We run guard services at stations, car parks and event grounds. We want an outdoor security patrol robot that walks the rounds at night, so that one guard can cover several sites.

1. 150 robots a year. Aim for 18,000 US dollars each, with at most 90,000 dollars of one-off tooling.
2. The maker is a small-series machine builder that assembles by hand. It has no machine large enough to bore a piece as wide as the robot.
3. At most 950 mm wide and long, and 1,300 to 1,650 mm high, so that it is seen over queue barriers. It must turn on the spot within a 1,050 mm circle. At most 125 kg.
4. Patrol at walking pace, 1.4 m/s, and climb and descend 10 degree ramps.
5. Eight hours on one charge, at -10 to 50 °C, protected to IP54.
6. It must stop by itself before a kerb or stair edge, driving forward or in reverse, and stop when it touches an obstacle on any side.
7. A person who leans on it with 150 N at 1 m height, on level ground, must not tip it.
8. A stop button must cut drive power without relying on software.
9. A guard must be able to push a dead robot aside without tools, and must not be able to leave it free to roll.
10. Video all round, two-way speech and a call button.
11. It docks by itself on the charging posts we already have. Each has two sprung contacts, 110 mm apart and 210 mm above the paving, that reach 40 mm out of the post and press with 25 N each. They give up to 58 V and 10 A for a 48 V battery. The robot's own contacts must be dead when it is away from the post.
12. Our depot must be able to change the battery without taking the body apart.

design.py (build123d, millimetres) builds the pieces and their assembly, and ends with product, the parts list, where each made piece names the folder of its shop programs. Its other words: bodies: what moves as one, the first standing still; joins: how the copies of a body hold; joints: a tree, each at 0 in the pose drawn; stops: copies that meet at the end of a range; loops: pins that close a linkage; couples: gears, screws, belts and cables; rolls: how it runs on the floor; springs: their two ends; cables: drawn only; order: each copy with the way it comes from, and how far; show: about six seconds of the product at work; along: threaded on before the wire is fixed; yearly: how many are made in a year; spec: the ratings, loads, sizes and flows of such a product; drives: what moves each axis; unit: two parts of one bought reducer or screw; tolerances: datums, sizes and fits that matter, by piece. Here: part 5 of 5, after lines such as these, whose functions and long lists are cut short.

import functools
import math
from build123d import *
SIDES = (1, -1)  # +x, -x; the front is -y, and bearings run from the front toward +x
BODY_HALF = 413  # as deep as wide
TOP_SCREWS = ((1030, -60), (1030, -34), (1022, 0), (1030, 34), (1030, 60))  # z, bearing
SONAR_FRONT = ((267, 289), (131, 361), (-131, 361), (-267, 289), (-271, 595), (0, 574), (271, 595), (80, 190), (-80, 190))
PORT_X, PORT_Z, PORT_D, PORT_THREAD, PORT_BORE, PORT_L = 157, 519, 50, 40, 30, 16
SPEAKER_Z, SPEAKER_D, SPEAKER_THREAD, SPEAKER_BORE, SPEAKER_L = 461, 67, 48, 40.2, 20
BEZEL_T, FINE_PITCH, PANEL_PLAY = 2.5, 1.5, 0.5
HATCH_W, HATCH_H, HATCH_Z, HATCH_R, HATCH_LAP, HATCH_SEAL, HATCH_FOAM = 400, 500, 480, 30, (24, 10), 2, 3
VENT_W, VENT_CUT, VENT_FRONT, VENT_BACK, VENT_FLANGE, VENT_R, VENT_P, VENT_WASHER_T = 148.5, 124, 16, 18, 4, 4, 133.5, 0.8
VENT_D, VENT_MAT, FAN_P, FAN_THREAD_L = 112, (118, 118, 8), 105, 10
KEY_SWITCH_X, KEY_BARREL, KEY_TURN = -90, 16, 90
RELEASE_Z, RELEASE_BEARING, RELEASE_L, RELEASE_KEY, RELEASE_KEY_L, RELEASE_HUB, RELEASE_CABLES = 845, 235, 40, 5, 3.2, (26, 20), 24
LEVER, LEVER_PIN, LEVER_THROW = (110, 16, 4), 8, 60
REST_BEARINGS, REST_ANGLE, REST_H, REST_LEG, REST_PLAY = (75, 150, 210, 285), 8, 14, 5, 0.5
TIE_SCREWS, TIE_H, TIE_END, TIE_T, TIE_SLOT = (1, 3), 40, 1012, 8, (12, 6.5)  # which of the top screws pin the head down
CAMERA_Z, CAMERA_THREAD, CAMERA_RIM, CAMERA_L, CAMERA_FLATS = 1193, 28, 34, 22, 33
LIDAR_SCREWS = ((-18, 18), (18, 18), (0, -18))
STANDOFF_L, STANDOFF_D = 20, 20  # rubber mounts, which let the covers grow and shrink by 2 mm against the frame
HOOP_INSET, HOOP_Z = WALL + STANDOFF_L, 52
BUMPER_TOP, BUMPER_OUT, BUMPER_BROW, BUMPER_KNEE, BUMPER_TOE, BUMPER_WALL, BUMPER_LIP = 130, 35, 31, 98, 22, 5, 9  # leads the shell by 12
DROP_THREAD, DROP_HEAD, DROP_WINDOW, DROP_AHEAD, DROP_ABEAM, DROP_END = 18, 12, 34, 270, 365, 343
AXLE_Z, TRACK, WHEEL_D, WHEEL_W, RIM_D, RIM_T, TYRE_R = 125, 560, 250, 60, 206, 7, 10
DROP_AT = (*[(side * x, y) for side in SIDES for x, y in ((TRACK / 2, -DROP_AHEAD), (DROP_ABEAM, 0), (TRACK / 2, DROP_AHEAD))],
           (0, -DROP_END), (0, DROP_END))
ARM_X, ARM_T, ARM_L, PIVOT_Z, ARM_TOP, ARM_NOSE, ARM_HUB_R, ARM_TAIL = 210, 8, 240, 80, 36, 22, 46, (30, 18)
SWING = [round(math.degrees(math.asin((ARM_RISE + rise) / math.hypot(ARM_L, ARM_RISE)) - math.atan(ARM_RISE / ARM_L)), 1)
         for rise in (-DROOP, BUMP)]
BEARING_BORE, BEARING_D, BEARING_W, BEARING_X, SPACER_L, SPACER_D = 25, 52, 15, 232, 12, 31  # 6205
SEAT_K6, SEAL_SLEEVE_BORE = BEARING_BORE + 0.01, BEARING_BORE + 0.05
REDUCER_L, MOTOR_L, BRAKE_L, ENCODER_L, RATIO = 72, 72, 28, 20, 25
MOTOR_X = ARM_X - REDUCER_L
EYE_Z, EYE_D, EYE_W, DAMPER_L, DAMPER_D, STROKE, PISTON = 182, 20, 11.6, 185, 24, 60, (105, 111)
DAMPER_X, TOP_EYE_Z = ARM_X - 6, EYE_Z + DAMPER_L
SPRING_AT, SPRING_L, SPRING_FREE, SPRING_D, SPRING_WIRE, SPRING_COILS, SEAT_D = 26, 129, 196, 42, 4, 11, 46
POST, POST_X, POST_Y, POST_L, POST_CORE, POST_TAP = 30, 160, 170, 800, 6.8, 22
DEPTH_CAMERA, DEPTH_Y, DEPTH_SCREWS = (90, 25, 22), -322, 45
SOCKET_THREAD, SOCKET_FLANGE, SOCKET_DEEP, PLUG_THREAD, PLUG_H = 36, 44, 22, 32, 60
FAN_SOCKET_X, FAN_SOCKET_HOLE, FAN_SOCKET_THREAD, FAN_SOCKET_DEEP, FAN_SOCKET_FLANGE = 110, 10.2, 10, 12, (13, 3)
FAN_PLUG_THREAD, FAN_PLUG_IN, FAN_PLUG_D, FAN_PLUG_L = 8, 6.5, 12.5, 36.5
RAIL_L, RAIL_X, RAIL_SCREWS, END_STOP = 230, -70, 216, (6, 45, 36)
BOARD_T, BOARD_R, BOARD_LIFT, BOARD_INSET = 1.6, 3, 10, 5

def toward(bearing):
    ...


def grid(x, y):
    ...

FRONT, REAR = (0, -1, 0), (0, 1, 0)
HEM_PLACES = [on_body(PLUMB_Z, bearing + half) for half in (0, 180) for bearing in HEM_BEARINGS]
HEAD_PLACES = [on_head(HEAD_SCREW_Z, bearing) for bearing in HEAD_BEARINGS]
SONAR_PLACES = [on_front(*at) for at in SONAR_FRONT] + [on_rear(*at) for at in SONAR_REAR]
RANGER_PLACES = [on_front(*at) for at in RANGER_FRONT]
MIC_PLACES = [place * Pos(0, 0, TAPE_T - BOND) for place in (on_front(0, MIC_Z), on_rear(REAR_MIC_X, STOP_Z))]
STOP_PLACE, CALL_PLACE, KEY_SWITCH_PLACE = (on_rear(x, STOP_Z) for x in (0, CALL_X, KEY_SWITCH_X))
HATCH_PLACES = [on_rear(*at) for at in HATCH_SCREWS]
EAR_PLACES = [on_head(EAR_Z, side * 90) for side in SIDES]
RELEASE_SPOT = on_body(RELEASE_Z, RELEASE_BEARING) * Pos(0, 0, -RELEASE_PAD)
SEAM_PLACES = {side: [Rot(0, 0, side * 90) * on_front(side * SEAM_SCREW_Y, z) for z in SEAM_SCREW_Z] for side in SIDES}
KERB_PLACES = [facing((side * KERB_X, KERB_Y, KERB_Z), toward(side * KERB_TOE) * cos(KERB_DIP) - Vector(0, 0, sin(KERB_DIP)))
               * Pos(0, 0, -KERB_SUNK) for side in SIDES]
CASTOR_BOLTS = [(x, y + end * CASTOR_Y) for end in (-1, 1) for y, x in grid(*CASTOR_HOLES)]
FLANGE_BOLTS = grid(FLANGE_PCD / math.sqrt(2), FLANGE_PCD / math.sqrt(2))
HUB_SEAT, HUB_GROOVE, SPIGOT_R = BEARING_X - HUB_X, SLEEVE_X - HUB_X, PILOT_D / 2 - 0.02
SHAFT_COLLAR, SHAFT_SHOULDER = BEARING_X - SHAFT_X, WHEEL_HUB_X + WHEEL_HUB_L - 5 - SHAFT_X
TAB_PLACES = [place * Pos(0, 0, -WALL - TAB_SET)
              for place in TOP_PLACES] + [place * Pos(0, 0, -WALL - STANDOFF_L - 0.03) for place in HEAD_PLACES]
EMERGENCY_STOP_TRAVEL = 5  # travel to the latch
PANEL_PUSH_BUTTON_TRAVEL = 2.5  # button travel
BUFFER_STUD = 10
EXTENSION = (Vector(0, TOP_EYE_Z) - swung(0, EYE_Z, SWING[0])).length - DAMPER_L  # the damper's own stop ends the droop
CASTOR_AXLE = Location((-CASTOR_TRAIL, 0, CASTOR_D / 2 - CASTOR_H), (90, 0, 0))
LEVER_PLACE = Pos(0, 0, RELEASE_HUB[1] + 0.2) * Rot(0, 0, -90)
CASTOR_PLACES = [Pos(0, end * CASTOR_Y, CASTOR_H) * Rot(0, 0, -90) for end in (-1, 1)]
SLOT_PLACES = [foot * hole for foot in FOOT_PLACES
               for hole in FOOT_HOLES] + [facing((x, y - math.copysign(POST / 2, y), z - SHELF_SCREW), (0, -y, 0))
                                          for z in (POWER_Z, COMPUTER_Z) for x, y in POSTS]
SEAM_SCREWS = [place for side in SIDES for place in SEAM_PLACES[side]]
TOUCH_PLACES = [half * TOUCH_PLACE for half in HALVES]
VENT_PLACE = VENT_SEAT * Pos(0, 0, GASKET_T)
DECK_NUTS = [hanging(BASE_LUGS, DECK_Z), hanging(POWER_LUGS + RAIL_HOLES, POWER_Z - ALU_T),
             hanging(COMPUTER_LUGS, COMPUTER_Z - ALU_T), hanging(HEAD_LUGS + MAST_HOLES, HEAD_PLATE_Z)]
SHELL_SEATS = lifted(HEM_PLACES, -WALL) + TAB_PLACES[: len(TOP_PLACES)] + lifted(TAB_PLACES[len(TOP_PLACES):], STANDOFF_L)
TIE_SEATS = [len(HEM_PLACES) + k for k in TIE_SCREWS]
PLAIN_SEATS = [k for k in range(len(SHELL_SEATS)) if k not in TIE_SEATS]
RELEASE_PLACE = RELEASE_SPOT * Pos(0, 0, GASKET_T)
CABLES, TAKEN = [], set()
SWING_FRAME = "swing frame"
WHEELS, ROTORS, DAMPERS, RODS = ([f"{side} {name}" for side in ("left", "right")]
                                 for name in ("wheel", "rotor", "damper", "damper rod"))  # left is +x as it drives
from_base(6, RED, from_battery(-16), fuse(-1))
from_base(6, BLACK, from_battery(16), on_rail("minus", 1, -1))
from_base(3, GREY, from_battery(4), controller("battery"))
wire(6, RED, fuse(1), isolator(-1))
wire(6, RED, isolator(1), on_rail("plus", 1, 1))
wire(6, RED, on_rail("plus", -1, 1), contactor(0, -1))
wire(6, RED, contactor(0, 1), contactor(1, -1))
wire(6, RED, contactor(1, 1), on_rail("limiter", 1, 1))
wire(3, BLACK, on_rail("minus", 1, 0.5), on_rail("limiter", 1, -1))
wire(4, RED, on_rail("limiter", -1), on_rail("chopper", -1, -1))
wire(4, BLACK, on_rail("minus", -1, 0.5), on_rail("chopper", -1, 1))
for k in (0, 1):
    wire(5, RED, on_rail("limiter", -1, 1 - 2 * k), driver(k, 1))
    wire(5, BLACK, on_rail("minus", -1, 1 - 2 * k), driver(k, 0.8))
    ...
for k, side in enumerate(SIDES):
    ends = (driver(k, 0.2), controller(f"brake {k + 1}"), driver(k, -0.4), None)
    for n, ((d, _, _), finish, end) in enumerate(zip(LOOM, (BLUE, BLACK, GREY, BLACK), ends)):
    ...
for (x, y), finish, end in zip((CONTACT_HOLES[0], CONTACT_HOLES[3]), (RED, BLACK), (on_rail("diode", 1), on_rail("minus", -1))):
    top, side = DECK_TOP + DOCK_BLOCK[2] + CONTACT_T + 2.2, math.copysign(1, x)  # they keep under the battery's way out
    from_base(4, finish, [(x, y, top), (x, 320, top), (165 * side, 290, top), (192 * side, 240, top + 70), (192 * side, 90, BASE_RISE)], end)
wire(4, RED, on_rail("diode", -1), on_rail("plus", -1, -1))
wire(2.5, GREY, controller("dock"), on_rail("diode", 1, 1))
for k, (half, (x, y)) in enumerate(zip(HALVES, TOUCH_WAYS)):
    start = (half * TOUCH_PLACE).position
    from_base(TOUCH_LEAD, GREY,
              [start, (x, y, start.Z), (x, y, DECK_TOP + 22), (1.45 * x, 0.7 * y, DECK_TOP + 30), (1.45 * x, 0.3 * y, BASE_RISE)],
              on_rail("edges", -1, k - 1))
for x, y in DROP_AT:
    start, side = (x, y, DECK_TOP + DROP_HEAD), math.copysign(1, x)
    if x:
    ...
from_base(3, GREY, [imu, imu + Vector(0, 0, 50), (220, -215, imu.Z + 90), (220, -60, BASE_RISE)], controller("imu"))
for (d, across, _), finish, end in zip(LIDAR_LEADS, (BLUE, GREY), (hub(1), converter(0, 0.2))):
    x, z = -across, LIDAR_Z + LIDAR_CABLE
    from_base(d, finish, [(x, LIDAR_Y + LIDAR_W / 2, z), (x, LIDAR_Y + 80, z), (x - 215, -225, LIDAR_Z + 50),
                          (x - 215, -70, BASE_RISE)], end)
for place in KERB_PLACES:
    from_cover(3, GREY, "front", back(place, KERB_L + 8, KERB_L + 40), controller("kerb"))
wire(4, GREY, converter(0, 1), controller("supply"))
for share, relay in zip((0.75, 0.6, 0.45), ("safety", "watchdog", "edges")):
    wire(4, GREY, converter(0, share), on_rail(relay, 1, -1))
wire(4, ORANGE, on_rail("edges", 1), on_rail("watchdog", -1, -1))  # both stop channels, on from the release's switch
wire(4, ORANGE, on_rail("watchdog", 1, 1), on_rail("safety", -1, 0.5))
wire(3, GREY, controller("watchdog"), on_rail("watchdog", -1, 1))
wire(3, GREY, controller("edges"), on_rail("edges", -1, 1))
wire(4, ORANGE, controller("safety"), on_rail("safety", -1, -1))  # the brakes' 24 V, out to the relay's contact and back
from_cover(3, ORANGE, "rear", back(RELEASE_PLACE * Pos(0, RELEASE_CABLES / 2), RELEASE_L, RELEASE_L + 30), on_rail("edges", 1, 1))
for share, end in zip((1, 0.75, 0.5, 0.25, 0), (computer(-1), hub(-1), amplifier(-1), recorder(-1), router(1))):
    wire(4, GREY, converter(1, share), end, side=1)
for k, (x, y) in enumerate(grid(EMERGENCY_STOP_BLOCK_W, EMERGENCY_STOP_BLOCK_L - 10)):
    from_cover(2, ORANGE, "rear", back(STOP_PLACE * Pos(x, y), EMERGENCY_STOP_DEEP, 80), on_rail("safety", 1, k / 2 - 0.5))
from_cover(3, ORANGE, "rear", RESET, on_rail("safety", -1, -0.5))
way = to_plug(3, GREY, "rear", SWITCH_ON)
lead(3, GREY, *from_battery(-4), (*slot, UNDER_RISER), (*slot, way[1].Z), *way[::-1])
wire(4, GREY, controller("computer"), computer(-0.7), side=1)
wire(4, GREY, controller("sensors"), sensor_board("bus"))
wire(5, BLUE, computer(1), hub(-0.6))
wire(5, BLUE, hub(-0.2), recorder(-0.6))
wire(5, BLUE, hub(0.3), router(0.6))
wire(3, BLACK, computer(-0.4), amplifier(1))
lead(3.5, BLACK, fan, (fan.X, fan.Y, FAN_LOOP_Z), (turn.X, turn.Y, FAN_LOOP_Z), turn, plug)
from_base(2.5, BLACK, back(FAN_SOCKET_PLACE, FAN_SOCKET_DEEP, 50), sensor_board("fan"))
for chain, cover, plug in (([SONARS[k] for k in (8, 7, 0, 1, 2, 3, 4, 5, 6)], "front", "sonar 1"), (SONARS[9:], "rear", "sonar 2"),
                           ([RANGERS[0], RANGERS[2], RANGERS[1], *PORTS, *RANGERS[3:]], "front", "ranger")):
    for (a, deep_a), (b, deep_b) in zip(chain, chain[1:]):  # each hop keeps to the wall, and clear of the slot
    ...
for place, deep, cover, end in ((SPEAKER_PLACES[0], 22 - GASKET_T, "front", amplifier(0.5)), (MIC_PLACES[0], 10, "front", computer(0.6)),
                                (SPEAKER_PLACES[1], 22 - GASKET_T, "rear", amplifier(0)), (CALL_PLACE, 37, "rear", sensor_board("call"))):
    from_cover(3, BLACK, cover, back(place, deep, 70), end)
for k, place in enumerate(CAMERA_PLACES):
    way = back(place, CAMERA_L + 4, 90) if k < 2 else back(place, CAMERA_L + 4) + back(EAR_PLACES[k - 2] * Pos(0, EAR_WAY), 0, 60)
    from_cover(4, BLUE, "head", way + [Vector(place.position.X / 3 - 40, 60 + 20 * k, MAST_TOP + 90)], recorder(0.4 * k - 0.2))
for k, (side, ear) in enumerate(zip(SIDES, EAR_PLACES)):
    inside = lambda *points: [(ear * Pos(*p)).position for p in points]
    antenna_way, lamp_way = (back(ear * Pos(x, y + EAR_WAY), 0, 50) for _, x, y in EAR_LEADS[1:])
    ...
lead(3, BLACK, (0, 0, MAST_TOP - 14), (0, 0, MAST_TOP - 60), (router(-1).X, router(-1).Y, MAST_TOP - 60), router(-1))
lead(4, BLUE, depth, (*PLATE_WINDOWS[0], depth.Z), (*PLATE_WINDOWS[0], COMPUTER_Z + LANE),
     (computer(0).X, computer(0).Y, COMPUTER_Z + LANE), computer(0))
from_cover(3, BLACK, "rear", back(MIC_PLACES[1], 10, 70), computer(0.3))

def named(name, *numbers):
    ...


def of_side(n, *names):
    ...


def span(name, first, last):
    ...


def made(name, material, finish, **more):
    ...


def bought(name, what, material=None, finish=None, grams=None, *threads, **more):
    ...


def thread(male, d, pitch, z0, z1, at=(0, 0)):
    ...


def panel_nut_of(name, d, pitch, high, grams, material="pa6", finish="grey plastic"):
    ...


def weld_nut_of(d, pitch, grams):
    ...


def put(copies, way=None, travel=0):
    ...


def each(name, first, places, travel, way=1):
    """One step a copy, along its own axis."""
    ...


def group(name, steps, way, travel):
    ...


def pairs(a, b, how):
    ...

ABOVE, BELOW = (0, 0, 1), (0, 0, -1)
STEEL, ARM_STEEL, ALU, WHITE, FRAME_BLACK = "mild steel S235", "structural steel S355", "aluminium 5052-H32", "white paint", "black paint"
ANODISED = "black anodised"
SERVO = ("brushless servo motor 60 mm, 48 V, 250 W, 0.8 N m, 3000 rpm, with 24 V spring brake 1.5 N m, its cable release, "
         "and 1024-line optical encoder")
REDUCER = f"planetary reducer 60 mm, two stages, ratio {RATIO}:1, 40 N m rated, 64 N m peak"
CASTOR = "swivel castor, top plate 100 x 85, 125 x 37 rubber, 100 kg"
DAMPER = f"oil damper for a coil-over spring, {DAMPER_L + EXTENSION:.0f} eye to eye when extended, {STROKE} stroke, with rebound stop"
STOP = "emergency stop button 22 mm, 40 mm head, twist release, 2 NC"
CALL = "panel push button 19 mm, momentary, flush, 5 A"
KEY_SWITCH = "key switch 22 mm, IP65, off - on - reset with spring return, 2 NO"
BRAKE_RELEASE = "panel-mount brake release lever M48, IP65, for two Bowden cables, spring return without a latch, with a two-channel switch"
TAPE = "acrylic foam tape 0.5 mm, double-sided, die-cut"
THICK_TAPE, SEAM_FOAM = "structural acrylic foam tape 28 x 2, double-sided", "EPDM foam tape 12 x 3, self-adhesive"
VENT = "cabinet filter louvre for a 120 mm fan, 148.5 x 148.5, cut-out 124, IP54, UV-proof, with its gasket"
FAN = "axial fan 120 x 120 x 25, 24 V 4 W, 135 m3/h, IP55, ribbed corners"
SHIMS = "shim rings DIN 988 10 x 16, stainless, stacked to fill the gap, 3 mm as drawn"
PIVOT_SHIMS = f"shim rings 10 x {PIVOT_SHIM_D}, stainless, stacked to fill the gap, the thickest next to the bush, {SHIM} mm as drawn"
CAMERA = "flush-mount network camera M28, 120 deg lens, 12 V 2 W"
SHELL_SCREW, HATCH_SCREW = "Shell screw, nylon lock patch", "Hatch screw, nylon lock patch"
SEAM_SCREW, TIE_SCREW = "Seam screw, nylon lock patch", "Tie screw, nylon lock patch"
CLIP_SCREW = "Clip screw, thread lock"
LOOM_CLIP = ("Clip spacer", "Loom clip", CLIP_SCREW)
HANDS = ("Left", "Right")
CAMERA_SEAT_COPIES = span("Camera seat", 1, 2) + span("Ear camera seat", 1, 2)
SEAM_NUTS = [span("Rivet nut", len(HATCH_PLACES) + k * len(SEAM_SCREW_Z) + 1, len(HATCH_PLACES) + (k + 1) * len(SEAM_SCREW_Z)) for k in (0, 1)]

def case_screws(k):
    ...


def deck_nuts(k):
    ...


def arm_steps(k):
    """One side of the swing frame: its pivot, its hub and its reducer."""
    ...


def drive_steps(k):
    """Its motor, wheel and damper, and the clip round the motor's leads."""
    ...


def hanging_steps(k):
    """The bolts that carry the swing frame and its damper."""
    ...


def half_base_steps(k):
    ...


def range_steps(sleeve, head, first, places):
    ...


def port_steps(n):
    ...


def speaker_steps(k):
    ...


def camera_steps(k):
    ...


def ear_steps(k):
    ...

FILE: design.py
def seam_steps(k):
    hand, out = HANDS[k], Vector(SIDES[k], 0, 0)
    nuts = [put(copy, place.z_axis.direction, 20) for copy, place in zip(SEAM_NUTS[k], SEAM_PLACES[SIDES[k]])]
    strip = [put(f"{hand} seam strip-1"), *nuts, put(f"{hand} seam seal-1", out, 20), put(f"{hand} seam tape-1", out, 20)]
    return group(f"seam {k + 1}", strip, -out, 30)


def clamp_steps(n, way, travel):
    return [*group(f"clamp {n}", [put(f"Battery clamp-{n}"), put(f"Clamp pad-{n}", BELOW, 10)], way, travel),
            put(named("Clamp screw", n, n + 2), ABOVE, 16)]


def board_steps(board, first):
    return [put(span("Board standoff", first, first + 3), ABOVE, 10), put(board, ABOVE, 10),
            put(span("Board screw", first, first + 3), ABOVE, 10)]


def fastened(first, last):
    """A bush and a screw in each of these holes of the covers; the ties' screws wait for the head."""
    screws = [put(f"{SHELL_SCREW}-{n + 1}", SHELL_SEATS[k].z_axis.direction, 14) for n, k in enumerate(PLAIN_SEATS) if first <= k + 1 <= last]
    return each("Shell bush", first, SHELL_SEATS[first - 1 : last], 8) + screws


FRONT_SONARS = len(SONAR_FRONT)
# Cross tubes and cheeks are stitch-welded, and never beside the wheel arches' flanges or the post screws; the towers are welded from below.
# A rod through all four cheeks, with a spacer in each fork, holds them while they are welded
WELD_THE_BASE = [
    put("Base deck-1"), deck_nuts(0), put(span("Weld nut M5", 1, 4) + span("Weld nut M6", 1, 2), ABOVE, 10),
    put(span("Weld nut M5", 5, 9), BELOW, 10), put(span("Damper tower", 1, 2), ABOVE, 20),
    put(span("Pivot cheek", 1, 4), BELOW, 20), *half_base_steps(0), *half_base_steps(1),
    put(span("Post foot", 1, 4), ABOVE, 20), put(span("Cross tube", 1, 2), ABOVE, 20),
    *group("tray", [put("Battery tray-1"), put(span("Weld nut M6", 3, 6), BELOW, 10)], ABOVE, 20),
]
# To change a wheel the base goes on blocks: with the belly cover, the motors' leads, their clips and the two eye screws off, the frame
# swings down on its pivots until the wheel hangs under the deck and its nut under the hoop
SWING_FRAME_STEPS = [
    put("Swing beam-1"), *[put(f"Arm plate-{k + 1}", (side, 0, 0), 20) for k, side in enumerate(SIDES)],
    *[put(f"Pivot boss-{k + 1}", (side, 0, 0), 60) for k, side in enumerate(SIDES)],
    *arm_steps(0), *arm_steps(1), *drive_steps(0), *drive_steps(1),
]
FIT_THE_BASE = [
    put("Inertial unit-1", ABOVE, 10), case_screws(0),
    put(span("Base grommet", 1, 2) + span("Small grommet", 1, 2), ABOVE, 10), *each("Lead bush", 1, TOUCH_PLACES, 10, -1),
    put(span("Arch tape", 1, 2), ABOVE, 50), put(span("Wheel arch", 1, 2), ABOVE, 50),
    put(span("Rubber buffer", 1, 2), BELOW, 25),
    put(span("Post", 1, 4), ABOVE, 100), put(span("Post screw", 1, 4), BELOW, 25),
    put(span("Slot nut", 1, 8), ABOVE, POST_L), *each("Frame screw", 1, SLOT_PLACES[:8], 14),
    put(span("Drop sensor", 1, len(DROP_AT)), ABOVE, 80), put(span("Drop sensor nut", 1, len(DROP_AT)), BELOW, 50),
    *group(SWING_FRAME, SWING_FRAME_STEPS, BELOW, 400), *hanging_steps(0), *hanging_steps(1), put(span("Blind grommet", 1, 2), REAR, 10),
    *[put(of_side(n, "Castor plate", "Castor fork", "Castor wheel"), BELOW, 120) for n in (1, 2)],
    *[{"put": [f"Castor nut-{k + 1}"], "path": [[0, 0, -14], [2 * x, 0, 0], [0, 0, -150]]} for k, (x, _) in enumerate(CASTOR_BOLTS)],
    put("Belly cover-1", BELOW, 160), put(span("Belly screw", 1, 4), BELOW, 200),
    *[put(f"{name}-{n}", way, 440) for name in ("Touch strip", "Bumper", "Skirt seal") for n, way in ((1, FRONT), (2, REAR))],
]
LIDAR_STEPS = [put("Lidar bracket-1"), put("Lidar-1", ABOVE, 10), put(span("Lidar screw", 1, 3), BELOW, 12), put("Sill seal-1", BELOW, 60)]
SHIELD_STEPS = [put("Lidar shield-1"), put("Lidar grommet-1", REAR, 10), put("Lidar seal-1", FRONT, 30)]
ON_THE_RAIL = ["Edge relay-1", "Watchdog relay-1", "Safety relay-1", "Charge diode-1", "Inrush limiter-1", "Shunt regulator-1",
               *span("Distribution block", 1, 2), *span("End stop", 1, 2)]
POWER_DECK_STEPS = [
    put("Power deck-1"), deck_nuts(1), put(span("Riser grommet", 1, 2), ABOVE, 10), put("Mounting rail-1", ABOVE, 10),
    put("Fan socket-1", REAR, 20), put("Fan socket nut-1", FRONT, 15),
    put(span("Servo driver", 1, 2) + span("Contactor", 1, 2), ABOVE, 10),
    put(["Converter 24 V-1", "Converter 12 V-1", "Fuse-1", "Isolator switch-1"], ABOVE, 10), case_screws(1),
    *[put(unit, ABOVE, 10) for unit in ON_THE_RAIL], *board_steps("Base controller-1", 1),
]
COMPUTER_DECK_STEPS = [
    put("Computer deck-1"), deck_nuts(2), put(span("Riser grommet", 3, 4), ABOVE, 10),
    put(["Computer-1", "Ethernet hub-1", "Amplifier-1"], ABOVE, 10), case_screws(2),
    *board_steps("Sensor board-1", 5),
]
SENSOR_BAR_STEPS = [
    put("Bar hood-1"), put("Depth camera-1", REAR, 60), put(span("Board screw", 9, 10), BELOW, 10),
    put("Window tape-1", FRONT, 30), put("Bar window-1", FRONT, 30), put("Bar seal-1", FRONT, 60),
]
HEAD_PLATE_STEPS = [
    put("Head plate-1"), deck_nuts(3), *each("Clinch nut M5", 1, TAB_PLACES, 5, -1), *each("Shell standoff", 11, HEAD_PLACES, 12),
    put(span("Riser grommet", 5, 6), ABOVE, 10), put(span("Cover socket", 1, 3), ABOVE, 30), put(span("Socket nut", 1, 3), BELOW, 25),
    *group("mast", [put("Antenna mast-1"), put("Satellite antenna-1", ABOVE, 20), put("Antenna nut-1", BELOW, 16)], ABOVE, 10),
    put(["Video recorder-1", "Router-1"], ABOVE, 10), case_screws(3),
    *group("sensor bar", SENSOR_BAR_STEPS, ABOVE, 20), put(span("Tapping screw", 7, 8), BELOW, 14),
]
REAR_SHELL_STEPS = [
    put("Rear shell-1"), *each("Rivet nut", 1, HATCH_PLACES, 15), put("Hatch seal-1", REAR, 60),
    *group("brake release", [put(["Brake release body-1", "Brake release lever-1"]), *each("Brake release gasket", 1, [RELEASE_SPOT], 60, -1)],
           RELEASE_SPOT.z_axis.direction, 60), *each("Brake release nut", 1, [RELEASE_SPOT], 60, -1),
    *range_steps("Sonar sleeve", "Ultrasonic sensor", FRONT_SONARS + 1, SONAR_PLACES[FRONT_SONARS:]), *speaker_steps(1),
    put(["Stop button body-1", "Stop button head-1"], STOP_PLACE.z_axis.direction, 25),
    *each("Stop button nut", 1, [STOP_PLACE], 20, -1), *each("Stop button contacts", 1, [STOP_PLACE], 10, -1),
    put(["Call button body-1", "Call button-1"], CALL_PLACE.z_axis.direction, 45), *each("Call button nut", 1, [CALL_PLACE], 40, -1),
    put(["Key switch body-1", "Key switch barrel-1"], KEY_SWITCH_PLACE.z_axis.direction, 25),
    *each("Key switch nut", 1, [KEY_SWITCH_PLACE], 20, -1), *each("Key switch contacts", 1, [KEY_SWITCH_PLACE], 10, -1),
    *each("Microphone tape", 2, MIC_PLACES[1:], 5), *each("Microphone", 2, MIC_PLACES[1:], 15),
]
VENT_OUT = VENT_PLACE.z_axis.direction
HATCH_STEPS = [
    put("Hatch-1"), put("Vent gasket-1", VENT_OUT, 20), put("Vent housing-1", VENT_OUT, 40), put(span("Vent screw", 1, 4), VENT_OUT, 25),
    put(span("Vent washer", 1, 4), -VENT_OUT, 20), put(span("Vent nut", 1, 4), -VENT_OUT, 20),
    put([f"Fan {part}-1" for part in ("frame", "rotor", "leads")], -VENT_OUT, 20), put("Fan guard-1", -VENT_OUT, 20),
    put(span("Fan screw, nylon lock patch", 1, 4), -VENT_OUT, 40), put("Vent filter-1", VENT_OUT, 20), put("Vent louvre-1", VENT_OUT, 20),
]
LINER_STEPS = [put("Slot liner-1"), put(["Left kerb holder-1", "Right kerb holder-1"], REAR, 30), *each("Kerb sensor", 1, KERB_PLACES, 45, -1)]
FRONT_SHELL_STEPS = [
    put("Front shell-1"), *seam_steps(0), *seam_steps(1), *group("liner", LINER_STEPS, REAR, 60),
    *range_steps("Sonar sleeve", "Ultrasonic sensor", 1, SONAR_PLACES[:FRONT_SONARS]),
    *range_steps("Ranger sleeve", "Infrared sensor", 1, RANGER_PLACES),
    *port_steps(1), *port_steps(2), put(span("Port nut", 1, 2), REAR, 28), *speaker_steps(0),
    *each("Microphone tape", 1, MIC_PLACES[:1], 5), *each("Microphone", 1, MIC_PLACES[:1], 15),
]
HEAD_STEPS = [
    put("Head dome-1"), put("Visor-1", REAR, 60),
    *[put(f"Head rest-{k + 1}", -toward(bearing), 20) for k, bearing in enumerate(REST_BEARINGS)], put("Neck filter-1", BELOW, 20),
    *[put(f"Head tie-{n + 1}", -toward(TOP_SCREWS[k][1]), 20) for n, k in enumerate(TIE_SCREWS)],  # bonded on a jig that sets their slots
    *each("Ear grommet", 1, EAR_PLACES, 10), *camera_steps(0), *camera_steps(1), *ear_steps(0), *ear_steps(1),
]
ORDER = [
    *WELD_THE_BASE, *FIT_THE_BASE,
    *group("lidar", LIDAR_STEPS, ABOVE, 20), *group("shield", SHIELD_STEPS, ABOVE, 130), put(span("Bracket screw", 1, 2), ABOVE, 20),
    *group("charging block", [put("Charging block-1"), put(span("Brass insert", 1, 4), ABOVE, 10)], ABOVE, 10),
    put(span("Block screw, thread lock", 1, 3), ABOVE, 30),
    put(span("Charging strip", 1, 2), ABOVE, 20), put(span("Terminal screw", 1, 4), ABOVE, 15), put("Dock seal-1", REAR, 40),
    *clamp_steps(2, ABOVE, 30),
    put(span("Slot nut", 9, 12), ABOVE, 540),
    *group("power deck", POWER_DECK_STEPS, ABOVE, 550), *each("Frame screw", 9, SLOT_PLACES[8:12], 14),
    put(span("Slot nut", 13, 16), ABOVE, 250),
    *group("computer deck", COMPUTER_DECK_STEPS, ABOVE, 260), *each("Frame screw", 13, SLOT_PLACES[12:], 14),
    *group("head plate", HEAD_PLATE_STEPS, ABOVE, 30), put(span("Post screw", 5, 8), ABOVE, 25),
    *each("Shell standoff", 1, HEM_PLACES, 12),
    *group("front shell", FRONT_SHELL_STEPS, FRONT, 450), *fastened(1, 5), *fastened(11, 15),
    *group("rear shell", REAR_SHELL_STEPS, REAR, 450), *each(SEAM_SCREW, 1, SEAM_SCREWS, 20), *fastened(6, 10), *fastened(16, 20),
    put(span("Cover plug", 1, 3), ABOVE, 20),  # the shells' from above, the head's while it is held over its place
    *group("head", HEAD_STEPS, ABOVE, 150), *each(TIE_SCREW, 1, [SHELL_SEATS[k] for k in TIE_SEATS], 35), *fastened(21, 26),
    put("Battery-1", REAR, 600), *clamp_steps(1, REAR, 300), put("Battery plug-1", REAR, 300),  # through the hatch, the way it is changed
    put("Fan plug-1", REAR, 300), *group("hatch", HATCH_STEPS, REAR, 120), *each(HATCH_SCREW, 1, HATCH_PLACES, 20),
]
ON_THE_SWING_FRAME = [
    "Swing beam-1", *span("Pivot bush", 1, 4), *span("Bearing outer ring", 1, 4), *span("Hub screw", 1, 8), *span("Motor screw", 1, 8),
    *[copy for n in (1, 2) for copy in of_side(n, "Arm plate", "Pivot boss", "Outer spacer", "Hub housing", "Hub circlip", "Hub seal",
                                               "Reducer housing", "Motor stator", "Motor brake", "Motor encoder", "Eye screw", *LOOM_CLIP)],
]


def side_bodies(k):
    one = functools.partial(of_side, k + 1)
    return {WHEELS[k]: one("Wheel shaft", "Bearing spacer", "Seal sleeve", "Wheel key", "Wheel centre", "Tyre", "Wheel washer", "Wheel nut",
                           "Reducer output") + named("Bearing inner ring", k + 1, k + 3),
            ROTORS[k]: one("Motor rotor", "Reducer input"), DAMPERS[k]: one("Damper body", "Preload collar", "Spring"),
            RODS[k]: one("Damper rod"),
            CASTORS[k] + " fork": one("Castor fork"), CASTORS[k] + " wheel": one("Castor wheel")}


def hinge(moves, on, at, axis=(1, 0, 0), **more):
    return {"name": moves, "type": "hinge", "on": on, "moves": moves, "at": list(at), "axis": list(axis), **more}


def button(name, place, travel, *unit):
    return {"name": name, "type": "slide", "on": "frame", "moves": name, "at": list(place.position), "axis": list(-place.z_axis.direction),
            "range": [0, travel], "holds_by": list(unit)}


def handle(name, place, turn, *unit):
    return hinge(name, "frame", place.position, place.z_axis.direction, range=[0, turn], holds_by=list(unit))


def side_joints(k):
    side, swivel = SIDES[k], CASTOR_PLACES[k]
    return [hinge(WHEELS[k], SWING_FRAME, (side * TRACK / 2, 0, AXLE_Z)), hinge(ROTORS[k], SWING_FRAME, (side * MOTOR_X, 0, AXLE_Z)),
            hinge(DAMPERS[k], "frame", (side * DAMPER_X, 0, TOP_EYE_Z)),
            {"name": RODS[k], "type": "slide", "on": DAMPERS[k], "moves": RODS[k], "at": [side * DAMPER_X, 0, EYE_Z], "axis": [0, 0, 1],
             "range": [-EXTENSION, STROKE - EXTENSION]},
            hinge(CASTORS[k] + " fork", "frame", swivel.position, (0, 0, 1)),
            hinge(CASTORS[k] + " wheel", CASTORS[k] + " fork", (swivel * CASTOR_AXLE).position)]


CASTORS = ("front castor", "rear castor")
BOTH = (0, 1)

product = {
    "name": "Outdoor security patrol robot",
    "yearly": 150,
    "pieces": {
        **made("Front shell", "ASA", WHITE),
        **made("Rear shell", "ASA", WHITE),
        **made("Hatch", "ASA", WHITE),
        **made("Head dome", "ASA", WHITE),
        **made("Head rest", "PA12", "white plastic"),
        **made("Head tie", "PA12", "white plastic"),
        **made("Camera seat", "PA12", "#16181c paint"),
        **made("Ear camera seat", "PA12", WHITE),
        **made("Left seam strip", "ASA", "white plastic"),
        **made("Right seam strip", "ASA", "white plastic"),
        **made("Visor", "PC", "#16181c plastic"),
        **made("Ear plate", "ASA", "white plastic"),
        **made("Fin back", "ASA", "white plastic"),
        **made("Ear ring", "acrylic", "#4f7fc4 plastic"),
        **made("Ear cap", "ASA", WHITE),
        **made("Slot liner", "ASA", "black plastic"),
        **made("Left kerb holder", "PA12", "black plastic"),
        **made("Right kerb holder", "PA12", "black plastic"),
        **made("Bar hood", "PA12", "black plastic"),
        **made("Bar window", "acrylic", "#101114 plastic"),
        **made("Shell bush", "stainless steel 303", "stainless steel"),
        **made("Sonar sleeve", "silicone", "black rubber"),
        **made("Ranger sleeve", "silicone", "#c4c7cb plastic"),
        **made("Port bezel", "aluminium 6061-T6", ANODISED, threads=[thread(True, PORT_THREAD, FINE_PITCH, -PORT_L, -3)]),
        **made("Speaker bezel", "aluminium 6061-T6", ANODISED,
               threads=[thread(True, SPEAKER_THREAD, FINE_PITCH, -SPEAKER_L, -3)]),
        **made("Bumper", "rubber EPDM", "black rubber"),
        **made("Base deck", STEEL, FRAME_BLACK),
        **made("Hoop", STEEL, FRAME_BLACK),
        **made("Cross tube", STEEL, FRAME_BLACK),
        **made("Castor bracket", STEEL, FRAME_BLACK),
        **made("Pivot cheek", STEEL, FRAME_BLACK),
        **made("Damper tower", STEEL, FRAME_BLACK),
        **made("Post foot", STEEL, FRAME_BLACK),
        **made("Battery tray", STEEL, FRAME_BLACK),
        **made("Arm plate", ARM_STEEL, FRAME_BLACK),
        **made("Swing beam", STEEL, FRAME_BLACK),
        **made("Pivot boss", STEEL, FRAME_BLACK),
        **made("Battery clamp", STEEL, "zinc steel"),
        **made("Belly cover", ALU, FRAME_BLACK),
        **made("Lidar bracket", ALU, FRAME_BLACK),
        **made("Lidar shield", ALU, FRAME_BLACK),
        **made("Charging block", "acetal (POM)", "black plastic"),
        **made("Charging strip", "copper", "nickel"),
        **made("Pivot pin", "stainless steel 303", "stainless steel"),
        **made("Long pivot pin", "stainless steel 303", "stainless steel"),
        **made("Hub housing", "steel C45", "zinc steel"),
        **made("Wheel shaft", "alloy steel 42CrMo4", "blackened steel"),
        **made("Bearing spacer", "steel C45", "blackened steel"),
        **made("Outer spacer", "steel C45", "blackened steel"),
        **made("Wheel arch", "ASA", "black plastic"),
        **made("Seal sleeve", "stainless steel 420", "stainless steel"),
        **made("Wheel centre", "aluminium A356", "aluminium"),
        **made("Tyre", "rubber NR", "black rubber"),
        **made("Spring", "spring steel", "red paint"),
        **made("Post", "aluminium 6063-T6", "aluminium"),
        **made("Power deck", ALU, "aluminium"),
        **made("Computer deck", ALU, "aluminium"),
        **made("Head plate", ALU, "aluminium"),
        **made("Antenna mast", ALU, "aluminium"),
        **made("Base controller", "FR4", "green plastic"),
        **made("Sensor board", "FR4", "green plastic"),
        **bought("Reducer housing", REDUCER, "steel", "blackened steel", 750,
                 *[thread(False, 5, 0.8, *depth, spot) for spot in FLANGE_BOLTS for depth in ((0, 9), (REDUCER_L, REDUCER_L - 18))]),
        **bought("Reducer output", REDUCER, "steel", "steel", 330),
        **bought("Reducer input", REDUCER, "steel", "steel", 100),
        **bought("Motor stator", SERVO, "aluminium", "black paint", 780),
        **bought("Motor rotor", SERVO, "steel", "steel", 330),
        **bought("Motor brake", SERVO, "steel", "zinc steel", 400),
        **bought("Motor encoder", SERVO, "aluminium", "red plastic", 90),
        **bought("Bearing inner ring", "BEARING 6205"),
        **bought("Bearing outer ring", "BEARING 6205"),
        **bought("Hub seal", "rotary shaft seal 35 x 52 x 7, type AS, nbr", "rubber", "black rubber", 18),
        **bought("Hub circlip", "bore circlip DIN 472 52 x 2, groove 55 x 2.15", "spring steel", "blackened steel", 8.8, flexible=True),
        **bought("Wheel key", "parallel key DIN6885 A 8 x 7 x 20, steel C45", "steel", "steel", 9),
        **bought("Wheel washer", "thick washer DIN 6340 17 x 45 x 6, hardened, zinc plated", "steel", "zinc steel", 64),
        **bought("Wheel nut", "ISO7040 M16"),
        **bought("Pivot bush", "flanged plain bush 16 x 18 x 17, flange 24, plastic", "pa6", "dark grey plastic", 1.6),
        **bought("Rubber buffer", "rubber buffer 25 x 20 M6, one stud 10 mm", "rubber", "black rubber", 20,
                 thread(True, 6, 1, 0, BUFFER_STUD)),
        **bought("Damper rod", DAMPER, "steel", "chrome", 110),
        **bought("Damper body", DAMPER, "aluminium", "black paint", 120, thread(True, DAMPER_D, FINE_PITCH, 130, DAMPER_L - 14)),
        **bought("Preload collar", "spring collar M24 x 1.5 for the damper", "aluminium", "aluminium", 30,
                 thread(False, DAMPER_D, FINE_PITCH, -4, 8)),
        **bought("Eye screw", "shoulder screw 10 x 12, M8, ISO 7379, 12.9, thread lock", "steel", "blackened steel", 22,
                 thread(True, 8, 1.25, -12, -25)),

        **bought("Eye spacer", "damper mounting bush 10.3 x 16 x 18, spigot 13 x 6, zinc plated", "steel", "zinc steel", 19),
        **bought("Pivot shims", PIVOT_SHIMS, "stainless steel", "stainless steel", 10),
        **bought("Tower shims", SHIMS, "stainless steel", "stainless steel", 3),
        **bought("Tower cap", "ribbed tube insert 80 x 60 for a 3 mm wall", "PE", "black plastic", 22),
        **bought("Castor plate", CASTOR, "zinc steel", "zinc steel", 304),
        **bought("Castor fork", CASTOR, "zinc steel", "zinc steel", 430),
        **bought("Castor wheel", CASTOR, "rubber", "dark grey rubber", 376),
        **bought("Battery", "lithium iron phosphate battery pack 48 V 30 Ah with protection board, thermistor, fuse, cell heater, CAN gauge, "
                 "key input and shrouded socket", "ABS", "#27476e plastic", 16000),
        **bought("Battery plug", "keyed battery plug 60 V 50 A, two power and four signal contacts, with latch", "pa6", "orange plastic", 60),
        **bought("Servo driver", "servo driver 48 V, 10 A rated, 25 A peak, CAN, encoder input", "aluminium", "black paint", 600),
        **bought("Converter 24 V", "DC-DC converter 48 V to 24 V, 5 A", "aluminium", "aluminium", 480),
        **bought("Converter 12 V", "DC-DC converter 48 V to 12 V, 12 A", "aluminium", "aluminium", 480),
        **bought("Contactor", "DC contactor 48 V 50 A, 24 V coil with suppressor, mirror contact", "pa6", "black plastic", 330),
        **bought("Fuse", "fuse 40 A 58 V in its holder", "pa6", "black plastic", 60),
        **bought("Isolator switch", "battery isolator switch 48 V 100 A", "pa6", "red plastic", 190),
        **bought("Mounting rail", f"DIN rail TS 35 x 7.5, {RAIL_L} long", "steel", "zinc steel", 62),
        **bought("Safety relay", "safety relay 24 V, two channels, three NO contacts, monitored manual reset, clip for DIN rail", "pa6",
                 "yellow plastic", 190),
        **bought("Edge relay", "safety edge relay 24 V, two 8k2 inputs, two force-guided NO contacts and a signal contact, 10 ms, "
                 "clip for DIN rail", "pa6", "yellow plastic", 170),
        **bought("Watchdog relay", "watchdog relay 24 V, drops 50 ms after the last pulse, two force-guided NO contacts, clip for DIN rail",
                 "pa6", "yellow plastic", 150),
        **bought("Charge diode", "ideal-diode module 60 V 20 A, clip for DIN rail", "pa6", "grey plastic", 90),
        **bought("Inrush limiter", "DC inrush limiter 60 V 40 A, resistor with bypass, clip for DIN rail", "pa6", "grey plastic", 150),
        **bought("Shunt regulator", "shunt regulator 59 V with brake resistor, 60 W, 600 W peak, clip for DIN rail", "aluminium",
                 "black paint", 260),
        **bought("Distribution block", "distribution block 80 A, fused ways, clip for DIN rail", "pa6", "grey plastic", 110),
        **bought("Computer", "fanless computer 12 V 35 W", "aluminium", "dark grey paint", 1900),
        **bought("Ethernet hub", "Ethernet switch, 5 ports, 12 V 3 W", "steel", "dark grey paint", 300),
        **bought("Amplifier", "audio amplifier 12 V, 2 x 10 W", "aluminium", "black paint", 220),
        **bought("Video recorder", "network video recorder, 4 powered ports, 12 V 10 W", "aluminium", "dark grey paint", 750),
        **bought("Router", "4G and Wi-Fi router with satellite receiver, 12 V 5 W", "aluminium", "#27476e paint", 350),
        **bought("Vent housing", VENT, "ABS", "light grey plastic", 100,
                 *[thread(False, 4, 0.7, -VENT_BACK, FAN_THREAD_L - VENT_BACK, at) for at in grid(FAN_P, FAN_P)]),
        **bought("Vent louvre", VENT, "ABS", "light grey plastic", 70),
        **bought("Vent gasket", VENT, "rubber EPDM", "black rubber", 10),
        **bought("Fan frame", FAN, "PBT-GF30", "black plastic", 105),
        **bought("Fan rotor", FAN, "PBT-GF30", "dark grey plastic", 70),
        **bought("Fan leads", FAN, "copper wire in pvc", "red plastic", 0.2),
        **bought("Lidar", "planar lidar scanner 50 x 50 x 70, 10 m, 24 V 4 W, Ethernet", "PC", "#1c1d22 plastic", 130,
                 *[thread(False, 3, 0.5, 0, 7, spot) for spot in LIDAR_SCREWS]),
        **bought("Depth camera", "stereo depth camera 90 mm, USB, 2 W", "aluminium", "dark grey paint", 75,
                 *[thread(False, 3, 0.5, 0, 5, (side * DEPTH_SCREWS / 2, 0)) for side in SIDES]),
        **bought("Inertial unit", "inertial sensor, 6 axes, 5 V", "aluminium", "orange paint", 60),
        **bought("Drop sensor", "infrared drop sensor M18, 5 V", "pa6", "yellow plastic", 30, thread(True, DROP_THREAD, 1, 0, -30)),
        **bought("Kerb sensor", "sealed laser range sensor 18 mm, 4 m in sunlight, 200 Hz, 5 V", "PC", "black plastic", 18),
        **bought("Ultrasonic sensor", "sealed ultrasonic sensor 16 mm, 40 kHz, one-wire bus, 5 V", "aluminium", "black paint", 8),
        **bought("Infrared sensor", "infrared range sensor 16 mm, one-wire bus, 5 V", "PC", "light grey plastic", 6),
        **bought("Long-range sensor", "long-range ultrasonic sensor 30 mm, one-wire bus, 5 V", "PC", "black plastic", 30),
        **bought("Loudspeaker", "waterproof loudspeaker 40 x 22, 4 ohm, 5 W", "steel", "black paint", 55),
        **bought("Microphone", "flush electret microphone 24 x 12", "ABS", "black plastic", 4),
        **bought("Touch strip", "ribbon touch switch 16 x 4 with 8k2 end resistor, self-adhesive", "rubber", "yellow rubber", 90),
        **bought("Camera", CAMERA, "aluminium", "light grey paint", 45, thread(True, CAMERA_THREAD, 1, 0, -CAMERA_L)),
        **bought("Camera lens", CAMERA, "glass", "#0c0e12 plastic", 5),
        **bought("Satellite antenna", "satellite antenna 64 mm, stud M12", "ASA", "white plastic", 110, thread(True, 12, 1, 0, -14)),
        **bought("Fin antenna", "flat antenna 76 x 14, self-adhesive", "FR4", "black plastic", 2),
        **bought("Ear lamp", "LED ring 146 mm, blue, 24 V 3 W, self-adhesive", "FR4", "#4f7fc4 plastic", 16),
        **bought("Stop button body", STOP, "pa6", "yellow plastic", 14, thread(True, 22, FINE_PITCH, -13, -0.5)),
        **bought("Stop button head", STOP, "pa6", "red plastic", 14),
        **bought("Stop button nut", STOP, "pa6", "grey plastic", 4, thread(False, 22, FINE_PITCH, -8, -2)),
        **bought("Stop button contacts", STOP, "pa6", "grey plastic", 28),
        **bought("Call button body", CALL, "stainless steel", "stainless steel", 21.6, thread(True, 19, 1, 0, -16)),
        **bought("Call button", CALL, "stainless steel", "stainless steel", 3.6),
        **bought("Call button nut", CALL, "brass", "nickel", 4.2, thread(False, 19, 1, -2, -5)),
        **bought("Key switch body", KEY_SWITCH, "pa6", "black plastic", 16, thread(True, 22, FINE_PITCH, -13, -0.5)),
        **bought("Key switch barrel", KEY_SWITCH, "brass", "nickel", 26),
        **bought("Key switch nut", KEY_SWITCH, "pa6", "grey plastic", 4, thread(False, 22, FINE_PITCH, -8, -2)),
        **bought("Key switch contacts", KEY_SWITCH, "pa6", "grey plastic", 28),
        **bought("Brake release body", BRAKE_RELEASE, "aluminium", "black paint", 160,
                 thread(True, SPEAKER_THREAD, FINE_PITCH, -RELEASE_KEY_L, -RELEASE_L)),
        **bought("Brake release lever", BRAKE_RELEASE, "steel", "red paint", 50),
        **bought("Cover socket", "circular panel socket M36, keyed, signal, data and coaxial contacts", "pa6", "black plastic", 45,
                 thread(True, SOCKET_THREAD, FINE_PITCH, 0, -SOCKET_DEEP), thread(True, PLUG_THREAD, FINE_PITCH, 3, 18)),
        **bought("Cover plug", "circular cable plug with an M32 coupling ring, keyed, signal, data and coaxial contacts", "pa6",
                 "black plastic", 55, thread(False, PLUG_THREAD, FINE_PITCH, 5, 18)),
        **bought("Fan socket", "panel socket M8, A-coded, 3 poles, 60 V 3 A, IP67", "brass", "nickel", 6,
                 thread(True, FAN_SOCKET_THREAD, 0.75, 0, -FAN_SOCKET_DEEP),
                 thread(False, FAN_PLUG_THREAD, 1, FAN_SOCKET_FLANGE[1], FAN_SOCKET_FLANGE[1] - FAN_PLUG_IN - PANEL_PLAY)),
        **bought("Fan plug", "straight cable plug M8, A-coded, 3 poles, 60 V 3 A, IP67", "pa6", "black plastic", 6,
                 thread(True, FAN_PLUG_THREAD, 1, 0, -FAN_PLUG_IN)),
        **panel_nut_of("Fan socket nut", FAN_SOCKET_THREAD, 0.75, 2.5, 1, "brass", "nickel"),
        **panel_nut_of("Socket nut", SOCKET_THREAD, FINE_PITCH, 5, 4),
        **panel_nut_of("Port nut", PORT_THREAD, FINE_PITCH, 6, 5),
        **panel_nut_of("Speaker nut", SPEAKER_THREAD, FINE_PITCH, 6, 6),
        **panel_nut_of("Brake release nut", SPEAKER_THREAD, FINE_PITCH, 6, 6),
        **panel_nut_of("Camera nut", CAMERA_THREAD, 1, 4, 2),
        **panel_nut_of("Drop sensor nut", DROP_THREAD, 1, 4, 1),
        **panel_nut_of("Antenna nut", 12, 1, 4, 4, "brass", "nickel"),
        **bought("Port gasket", "sealing ring 40 x 50 x 1.5, EPDM", "rubber EPDM", "black rubber", 1),
        **bought("Speaker gasket", "sealing ring 48 x 66 x 1.5, EPDM", "rubber EPDM", "black rubber", 2),
        **bought("Camera gasket", "sealing ring 28 x 34 x 1.5, EPDM", "rubber EPDM", "black rubber", 0.5),
        **bought("Brake release gasket", "sealing ring 48 x 66 x 1.5, EPDM, notched", "rubber EPDM", "black rubber", 2),
        **bought("Hatch seal", "EPDM foam tape 6 x 3, self-adhesive", "foam", "black rubber", 6),
        **bought("Vent filter", "filter mat 118 x 118 x 8", "foam", "black rubber", 4),
        **bought("Left seam seal", SEAM_FOAM, "foam", "black rubber", 4),
        **bought("Right seam seal", SEAM_FOAM, "foam", "black rubber", 4),
        **bought("Left seam tape", THICK_TAPE, "foam", "white plastic", 38),
        **bought("Right seam tape", THICK_TAPE, "foam", "white plastic", 38),
        **bought("Skirt seal", "EPDM foam strip 15 x 28, self-adhesive", "foam", "black rubber", 50),
        **bought("Sill seal", "EPDM foam pad 70 x 14 x 22, self-adhesive, die-cut", "foam", "black rubber", 2),
        **bought("Bar seal", "EPDM foam tape 22 x 2.2, self-adhesive", "foam", "black rubber", 3),
        **bought("Dock seal", "EPDM foam collar 252 x 27 x 10, die-cut", "foam", "black rubber", 3),
        **bought("Lidar seal", "EPDM foam pad 70 x 80 x 25, self-adhesive", "foam", "black rubber", 10),
        **bought("Window tape", TAPE, "foam", "black rubber", 1),
        **bought("Microphone tape", TAPE + ", 24 x 12", "foam", "black rubber", 0.1),
        **bought("Arch tape", TAPE + ", 90 x 254", "foam", "black rubber", 2),
        **bought("Base grommet", "split rubber grommet for four cables, 35 mm hole, 3 mm panel", "rubber", "black rubber", 9),
        **bought("Small grommet", "rubber grommet for a 12 mm hole and a 3 mm cable, 3 mm panel", "rubber", "black rubber", 1),
        **bought("Lidar grommet", "split rubber grommet for two cables, 20 mm hole, 3 mm panel", "rubber", "black rubber", 3),
        **bought("Ear grommet", "split rubber grommet for three cables, 20 mm hole, 3 mm panel", "rubber", "black rubber", 3),
        **bought("Lead bush", "rubber cable bush for an 8 mm hole and a 3 mm cable", "rubber", "black rubber", 0.3),
        **bought("Neck filter", "filter foam strip 11 x 7, self-adhesive", "foam", "black rubber", 4),
        **bought("Clamp pad", "EPDM foam tape 9 x 5, self-adhesive", "foam", "black rubber", 1),
        **bought("Fan guard", "finger guard for a 120 mm fan", "ABS", "black plastic", 21),
        **bought("Loom clip", "P-clip 13 mm, band 12 wide, rubber-lined stainless steel, M5", "stainless steel", "stainless steel", 7.5),
        **bought("Clip spacer", "round spacer M5 x 10, plain, outside 10, stainless", "stainless steel", "stainless steel", 4.5),
        **bought("End stop", "end stop 6 mm, clip for DIN rail", "pa6", "grey plastic", 8),
        **bought("Blind grommet", "blind rubber grommet for a 35 mm hole, 3 mm panel", "rubber", "black rubber", 9),
        **bought("Riser grommet", "rubber grommet for a 50 mm hole, 50 x 44, 3 mm panel", "rubber", "black rubber", 7),
        **bought("Slot nut", "slot nut M6 with sprung ball for slot 8", "steel", "zinc steel", 10, thread(False, 6, 1, -0.5, -7)),
        **bought("Rivet nut", "blind rivet nut M5, closed, knurled, with a 2 mm spacer head, grip 2.5 to 5", "stainless steel",
                 "stainless steel", 3, thread(False, 5, 0.8, HATCH_SEAL - 0.05, -13.5)),
        **weld_nut_of(5, 0.8, 3), **weld_nut_of(6, 1, 4),
        **bought("Castor bolt", "projection weld bolt M8 x 20, 8.8", "steel", "steel", 12, thread(True, 8, 1.25, 0, -20)),
        **bought("Shell standoff", "rubber mount 20 x 20, M5 stud 8 long and M5 thread, EPDM on stainless", "rubber EPDM", "black rubber", 16,
                 thread(True, 5, 0.8, 0, -8), thread(False, 5, 0.8, STANDOFF_L, STANDOFF_L - 7)),
        **bought("Board standoff", "male-female hexagon standoff M3 x 10 + 6, 5.5 across flats, brass", "brass", "nickel", 2,
                 thread(True, 3, 0.5, -0.75, -6), thread(False, 3, 0.5, BOARD_LIFT, BOARD_LIFT - 6)),
        **{name: {"bought": size, "material": "stainless steel", "finish": "stainless steel"} for name, size in (
            (SHELL_SCREW, "ISO7380 M5x10"), ("Belly screw", "ISO7380 M5x10"), ("Bracket screw", "ISO7380 M5x16"),
            (HATCH_SCREW, "ISO7380 M5x16"), ("Frame screw", "ISO7380 M6x10"), ("Clamp screw", "ISO7380 M6x12"),
            (SEAM_SCREW, "ISO7380 M5x16"), (TIE_SCREW, "ISO7380 M5x30"), ("Fan screw, nylon lock patch", "ISO7380 M4x35"),
            ("Case screw, thread lock", "ISO7380 M4x8"), ("Terminal screw", "ISO7380 M4x12"), (CLIP_SCREW, "ISO7380 M5x20"),
            ("Vent screw", "ISO7380 M4x16"), ("Vent washer", "ISO7089 M4"), ("Vent nut", "ISO10511 M4"),
            ("Board screw", "ISO7380 M3x6"), ("Lidar screw", "ISO7380 M3x8"), ("Tapping screw", "TAPPING 2.9x9.5"))},
        **{name: {"bought": size} for name, size in (("Clinch nut M5", "CLINCH M5"), ("Clinch nut M4", "CLINCH M4"),
                                                     ("Brass insert", "INSERT M4x8"), ("Hub screw", "ISO4762 M5x25"),
                                                     ("Motor screw", "ISO4762 M5x25"), ("Block screw, thread lock", "ISO4762 M5x25"),
                                                     ("Post screw", "ISO4762 M8x20"), ("Tower washer", "ISO7089 M10"),
                                                     ("Castor nut", "ISO7040 M8"), ("Tower bolt", "ISO4762 M10x80"),
                                                     ("Tower nut", "ISO7040 M10"), ("Pivot bolt", "ISO4762 M10x100"),
                                                     ("Pivot washer", "ISO7089 M10"), ("Pivot nut", "ISO7040 M10"))},
    },
    "bodies": {"frame": ["Base deck-1"], SWING_FRAME: ON_THE_SWING_FRAME, **side_bodies(0), **side_bodies(1),
               "stop button": ["Stop button head-1"], "call button": ["Call button-1"], "key": ["Key switch barrel-1"],
               "brake release": ["Brake release lever-1"]},
    "joins": [
        # MIG welds
        *pairs(span("Hoop", 1, 2) + span("Cross tube", 1, 2) + span("Castor bracket", 1, 2) + span("Pivot cheek", 1, 4)
               + span("Damper tower", 1, 2) + span("Post foot", 1, 4), "Base deck-1", "weld"),
        *pairs(span("Cross tube", 1, 2), "Battery tray-1", "weld"),
        ["Hoop-1", "Hoop-2", "weld"],  # butt welds, ground flush outside: the closed ring carries the castors' load past the wheel wells
        *pairs(span("Pivot boss", 1, 2) + ["Swing beam-1"] * 2, span("Arm plate", 1, 2) * 2, "weld"),  # in a jig, on a rod through both bosses
        # projection welds
        *pairs(span("Weld nut M5", 1, 9) + span("Weld nut M6", 1, 2), "Base deck-1", "weld"),
        *pairs(span("Weld nut M6", 3, 6), "Battery tray-1", "weld"),
        *pairs(span("Weld nut M5", 10, 19), ["Hoop-1"] * 5 + ["Hoop-2"] * 5, "weld"),
        *pairs(span("Castor bolt", 1, 8), ["Castor bracket-1"] * 4 + ["Castor bracket-2"] * 4, "weld"),
        # The bearings' outer rings slide in, between a shoulder and the circlip.
        *pairs(span("Pivot bush", 1, 4), span("Pivot boss", 1, 2) * 2, "press"),
        *pairs(span("Bearing inner ring", 1, 4), span("Wheel shaft", 1, 2) * 2, "press"),
        *pairs(span("Hub seal", 1, 2), span("Hub housing", 1, 2), "press"),
        *pairs(span("Wheel key", 1, 2), span("Wheel shaft", 1, 2), "press"),
        *pairs(span("Tyre", 1, 2), span("Wheel centre", 1, 2), "overmould"),
        *pairs(span("Tower cap", 1, 2), span("Damper tower", 1, 2), "press"),
        *pairs(span("Clinch nut M5", 1, len(TAB_PLACES)), "Head plate-1", "press"),
        *pairs(span("Brass insert", 1, 4), "Charging block-1", "press"),
        *pairs(span("Lead bush", 1, 2), span("Hoop", 1, 2), "press"),
        *pairs(span("Clinch nut M4", 1, sum(map(len, DECK_NUTS))),
               [deck for deck, nuts in zip(("Base deck-1", "Power deck-1", "Computer deck-1", "Head plate-1"), DECK_NUTS)
                for _ in nuts], "press"),
        *pairs(span("Rivet nut", 1, 6), "Rear shell-1", "crimp"),
        *[[copy, f"{hand} seam strip-1", "crimp"] for hand, nuts in zip(HANDS, SEAM_NUTS) for copy in nuts],
        *pairs(ON_THE_RAIL, "Mounting rail-1", "snap"),
        *pairs(span("Hub circlip", 1, 2), span("Hub housing", 1, 2), "snap"),
        ["Battery plug-1", "Battery-1", "snap"], ["Dock seal-1", "Charging block-1", "press"],
        *pairs(span("Sonar sleeve", 1, FRONT_SONARS) + span("Ranger sleeve", 1, 6), "Front shell-1", "press"),
        *pairs(span("Sonar sleeve", FRONT_SONARS + 1, len(SONAR_PLACES)), "Rear shell-1", "press"),
        *pairs(span("Ultrasonic sensor", 1, len(SONAR_PLACES)), span("Sonar sleeve", 1, len(SONAR_PLACES)), "press"),
        *pairs(span("Infrared sensor", 1, 6), span("Ranger sleeve", 1, 6), "press"),
        # polyurethane adhesive, primed contact cement for the bumpers, or the parts' own tape
        *pairs(span("Bumper", 1, 2) + span("Touch strip", 1, 2) + span("Skirt seal", 1, 2), span("Hoop", 1, 2) * 3, "glue"),
        *pairs(["Slot liner-1", "Microphone tape-1"], "Front shell-1", "glue"),        ["Microphone tape-2", "Rear shell-1", "glue"], *pairs(span("Microphone", 1, 2), span("Microphone tape", 1, 2), "glue"),
        ["Hatch seal-1", "Rear shell-1", "glue"],
        *[[f"{hand} seam {part}-1", f"{hand} seam strip-1", "glue"] for hand in HANDS for part in ("tape", "seal")],
        *pairs([f"{hand} seam tape-1" for hand in HANDS], "Front shell-1", "glue"),
        *pairs(CAMERA_SEAT_COPIES, ["Visor-1", "Head dome-1", *span("Ear cap", 1, 2)], "glue"),
        *pairs(["Left kerb holder-1", "Right kerb holder-1"], "Slot liner-1", "glue"),
        *pairs(span("Kerb sensor", 1, 2), ["Left kerb holder-1", "Right kerb holder-1"], "glue"),
        *pairs(span("Long-range sensor", 1, 2) + span("Loudspeaker", 1, 2), span("Port bezel", 1, 2) + span("Speaker bezel", 1, 2), "glue"),
        *pairs(["Sill seal-1", "Bar seal-1"], ["Lidar bracket-1", "Bar hood-1"], "glue"),
        *pairs(["Visor-1", "Neck filter-1", *span("Head rest", 1, len(REST_BEARINGS)), *span("Head tie", 1, 2)], "Head dome-1", "glue"),
        *pairs(span("Clamp pad", 1, 2), span("Battery clamp", 1, 2), "glue"),
        *pairs(["Bar window-1", "Bar hood-1"], "Window tape-1", "glue"),
        *pairs(span("Wheel arch", 1, 2) + ["Base deck-1"] * 2, span("Arch tape", 1, 2) * 2, "glue"),
        ["Lidar seal-1", "Lidar shield-1", "glue"],
        *pairs(span("Ear ring", 1, 2) + span("Ear lamp", 1, 2) + span("Fin antenna", 1, 2) + span("Fin back", 1, 2),
               span("Ear plate", 1, 2) * 4, "glue"),
        *pairs(span("Ear cap", 1, 2), span("Ear ring", 1, 2), "glue"),
    ],
    "joints": [hinge(SWING_FRAME, "frame", (0, -ARM_L, PIVOT_Z), range=SWING, holds_by="load"), *side_joints(0), *side_joints(1),
               button("stop button", STOP_PLACE, EMERGENCY_STOP_TRAVEL, "Stop button head-1", "Stop button body-1"),
               button("call button", CALL_PLACE, PANEL_PUSH_BUTTON_TRAVEL, "Call button-1", "Call button body-1"),
               handle("key", KEY_SWITCH_PLACE, KEY_TURN, "Key switch barrel-1", "Key switch body-1"),
               handle("brake release", RELEASE_PLACE * LEVER_PLACE, LEVER_THROW, "Brake release lever-1", "Brake release body-1")],
    "loops": [{"between": [RODS[k], SWING_FRAME], "at": [SIDES[k] * DAMPER_X, 0, EYE_Z], "axis": [1, 0, 0]} for k in BOTH],
    "stops": [{"joint": SWING_FRAME, "at": end, "between": of_side(k + 1, *pair)} for k in BOTH
              for end, pair in zip(SWING, (("Damper rod", "Damper body"), ("Arm plate", "Rubber buffer")))],
    "springs": [{"copy": f"Spring-{k + 1}", "from": [RODS[k], [SIDES[k] * DAMPER_X, 0, EYE_Z + SPRING_AT]],
                 "to": [DAMPERS[k], [SIDES[k] * DAMPER_X, 0, EYE_Z + SPRING_AT + SPRING_L]]} for k in BOTH],
    "couples": [{"follows": ROTORS[k], "drive": WHEELS[k], "ratio": RATIO, "between": [f"Reducer input-{k + 1}", f"Reducer output-{k + 1}"],
                 "unit": True} for k in BOTH],
    "drives": [{"joint": WHEELS[k], "by": [f"Motor stator-{k + 1}", f"Motor rotor-{k + 1}"], "rated": 18, "peak": 54, "speed": 720,
                "brake": True} for k in BOTH],
    "rolls": {"along": list(FRONT),
              "wheels": [*[[WHEELS[k], f"Tyre-{k + 1}"] for k in BOTH], *[[CASTORS[k] + " wheel", f"Castor wheel-{k + 1}"] for k in BOTH]]},
    # Supply rails
    #   48 V, battery, 30 Ah, woken by the key switch; its plug, 40 A fuse, isolator, 6 mm2 cable: two contactors in series and an inrush
    #     limiter feed the servo drivers (6 A rated, 18 A peak each, 4 mm2), and a shunt regulator takes what they give back to a full battery;
    #     on the block's fused ways two converters, and 10 A from the charging strips through the diode, which keeps them dead
    #     outside the dock and lets the dock start a flat robot. Below 0 C the dock feeds the battery's heater first.
    #   24 V, converter, 5 A: base controller, lidar, the three relays and the contactors' coils; through the sensor board fan and ear lamps;
    #     through the safety relay's third contact and then the base controller's switches the brakes (0.35 A each).
    #   12 V, converter, 12 A: computer, Ethernet hub, amplifier, router, video recorder (which powers the four cameras).
    #   5 V, a regulator on each board, 0.5 A: inertial unit, drop and kerb sensors, ultrasonic and infrared sensors.
    # Drivers and inputs
    #   Each motor: its servo driver, by the blue cable; encoder: the same driver, by the grey one;
    #     brake: a switch on the base controller, by the black one.
    #   The drivers and the battery's gauge hang on the controller's CAN bus; the controller also measures the charging strips' voltage.
    #   Both stop channels of the safety relay run in series through the stop button, the brake release's switch, the edge relay and the
    #     watchdog relay. Any of them drops both contactors and the brakes' supply, with no help from a chip. The safety relay closes again
    #     only on the key switch's reset, and only if both mirror contacts have closed.
    #   Touch strips: edge relay, which opens on a touch, a short or an open lead; its signal contact tells the base controller.
    #   Watchdog relay: held by pulses from the base controller's control loop. They end if the chip hangs, if a live driver or the computer is
    #     silent on the CAN bus, or if the wheels don't slow when a sensor asks for it.
    #   Kerb and drop sensors, inertial unit: base controller, which limits the speed. Stops are downhill on wet paving, with 0.1 s of delay:
    #     1.5 m/s forward, to 3 degrees of slope, while both kerb sensors find the ground: 650 on the level, 800 at most, of 850 seen;
    #     0.8 m/s from there to 6 degrees: 345;
    #     0.25 m/s from there to the rated 10 degrees, in reverse, or with no ground ahead: 85 at most, of the drop sensors' 100;
    #     0.1 m/s for the first 300 after a change of direction, while a castor can still point ahead: 19, of 25;
    #     0.1 m/s at the bumper within 300 of an obstacle, and always when turning on the spot: the edge relay stops it in 10.
    #     A jump in motor current, which the drivers report, stops the drives too: then the shell has touched something.
    #     It turns back from more than 10 degrees; the locked wheels hold to 13 in the wet.
    #   Ultrasonic and infrared chains, call button, fan, ear lamps: sensor board.
    #   Lidar: Ethernet hub. Depth camera, microphones: computer. Cameras: video recorder. Loudspeakers: amplifier. Antennas: router.
    #   All that sits in a shell or in the head is reached through that cover's plug, and the fan on the hatch through its own.
    "cables": CABLES,
    # Screws in metal that have no patch or lock nut go in with medium thread lock; the wheel nuts take 60 N m, the pivot and tower bolts 25.
    "order": ORDER,
    "tolerances": {"Wheel shaft": {"features": [{"at": [0, 0, SHAFT_COLLAR + BEARING_W / 2], "d": SEAT_K6, "size": [-0.008, 0.005],
                                                 "ra": 0.8}]},
                   "Hub housing": {"features": [{"at": [0, 0, HUB_SEAT + BEARING_W / 2], "d": BEARING_D, "size": "H7", "ra": 1.6}]}},
    "show": [{"move": {"roll": 900}, "seconds": 2}, {"move": {SWING_FRAME: SWING[1]}, "seconds": 0.4}, {"move": {SWING_FRAME: 0}, "seconds": 0.4},
             {"move": {WHEELS[0]: 400, WHEELS[1]: -400, CASTORS[0] + " fork": 90, CASTORS[1] + " fork": -90}, "seconds": 1.5},
             {"light": True, "seconds": 0.5},
             {"move": {CASTORS[0] + " fork": 180, CASTORS[1] + " fork": -180}, "seconds": 0.3}, {"move": {"roll": 0}, "seconds": 1.5}],
    "spec": {"size": [*[2 * (BODY_HALF - HOOP_INSET + BUMPER_OUT)] * 2, 1500], "grams": 111000, "volts": 48, "watts": 145,
             "run_hours": 8, "ip": 54, "use": "outdoor", "celsius": [-10, 50]},
}
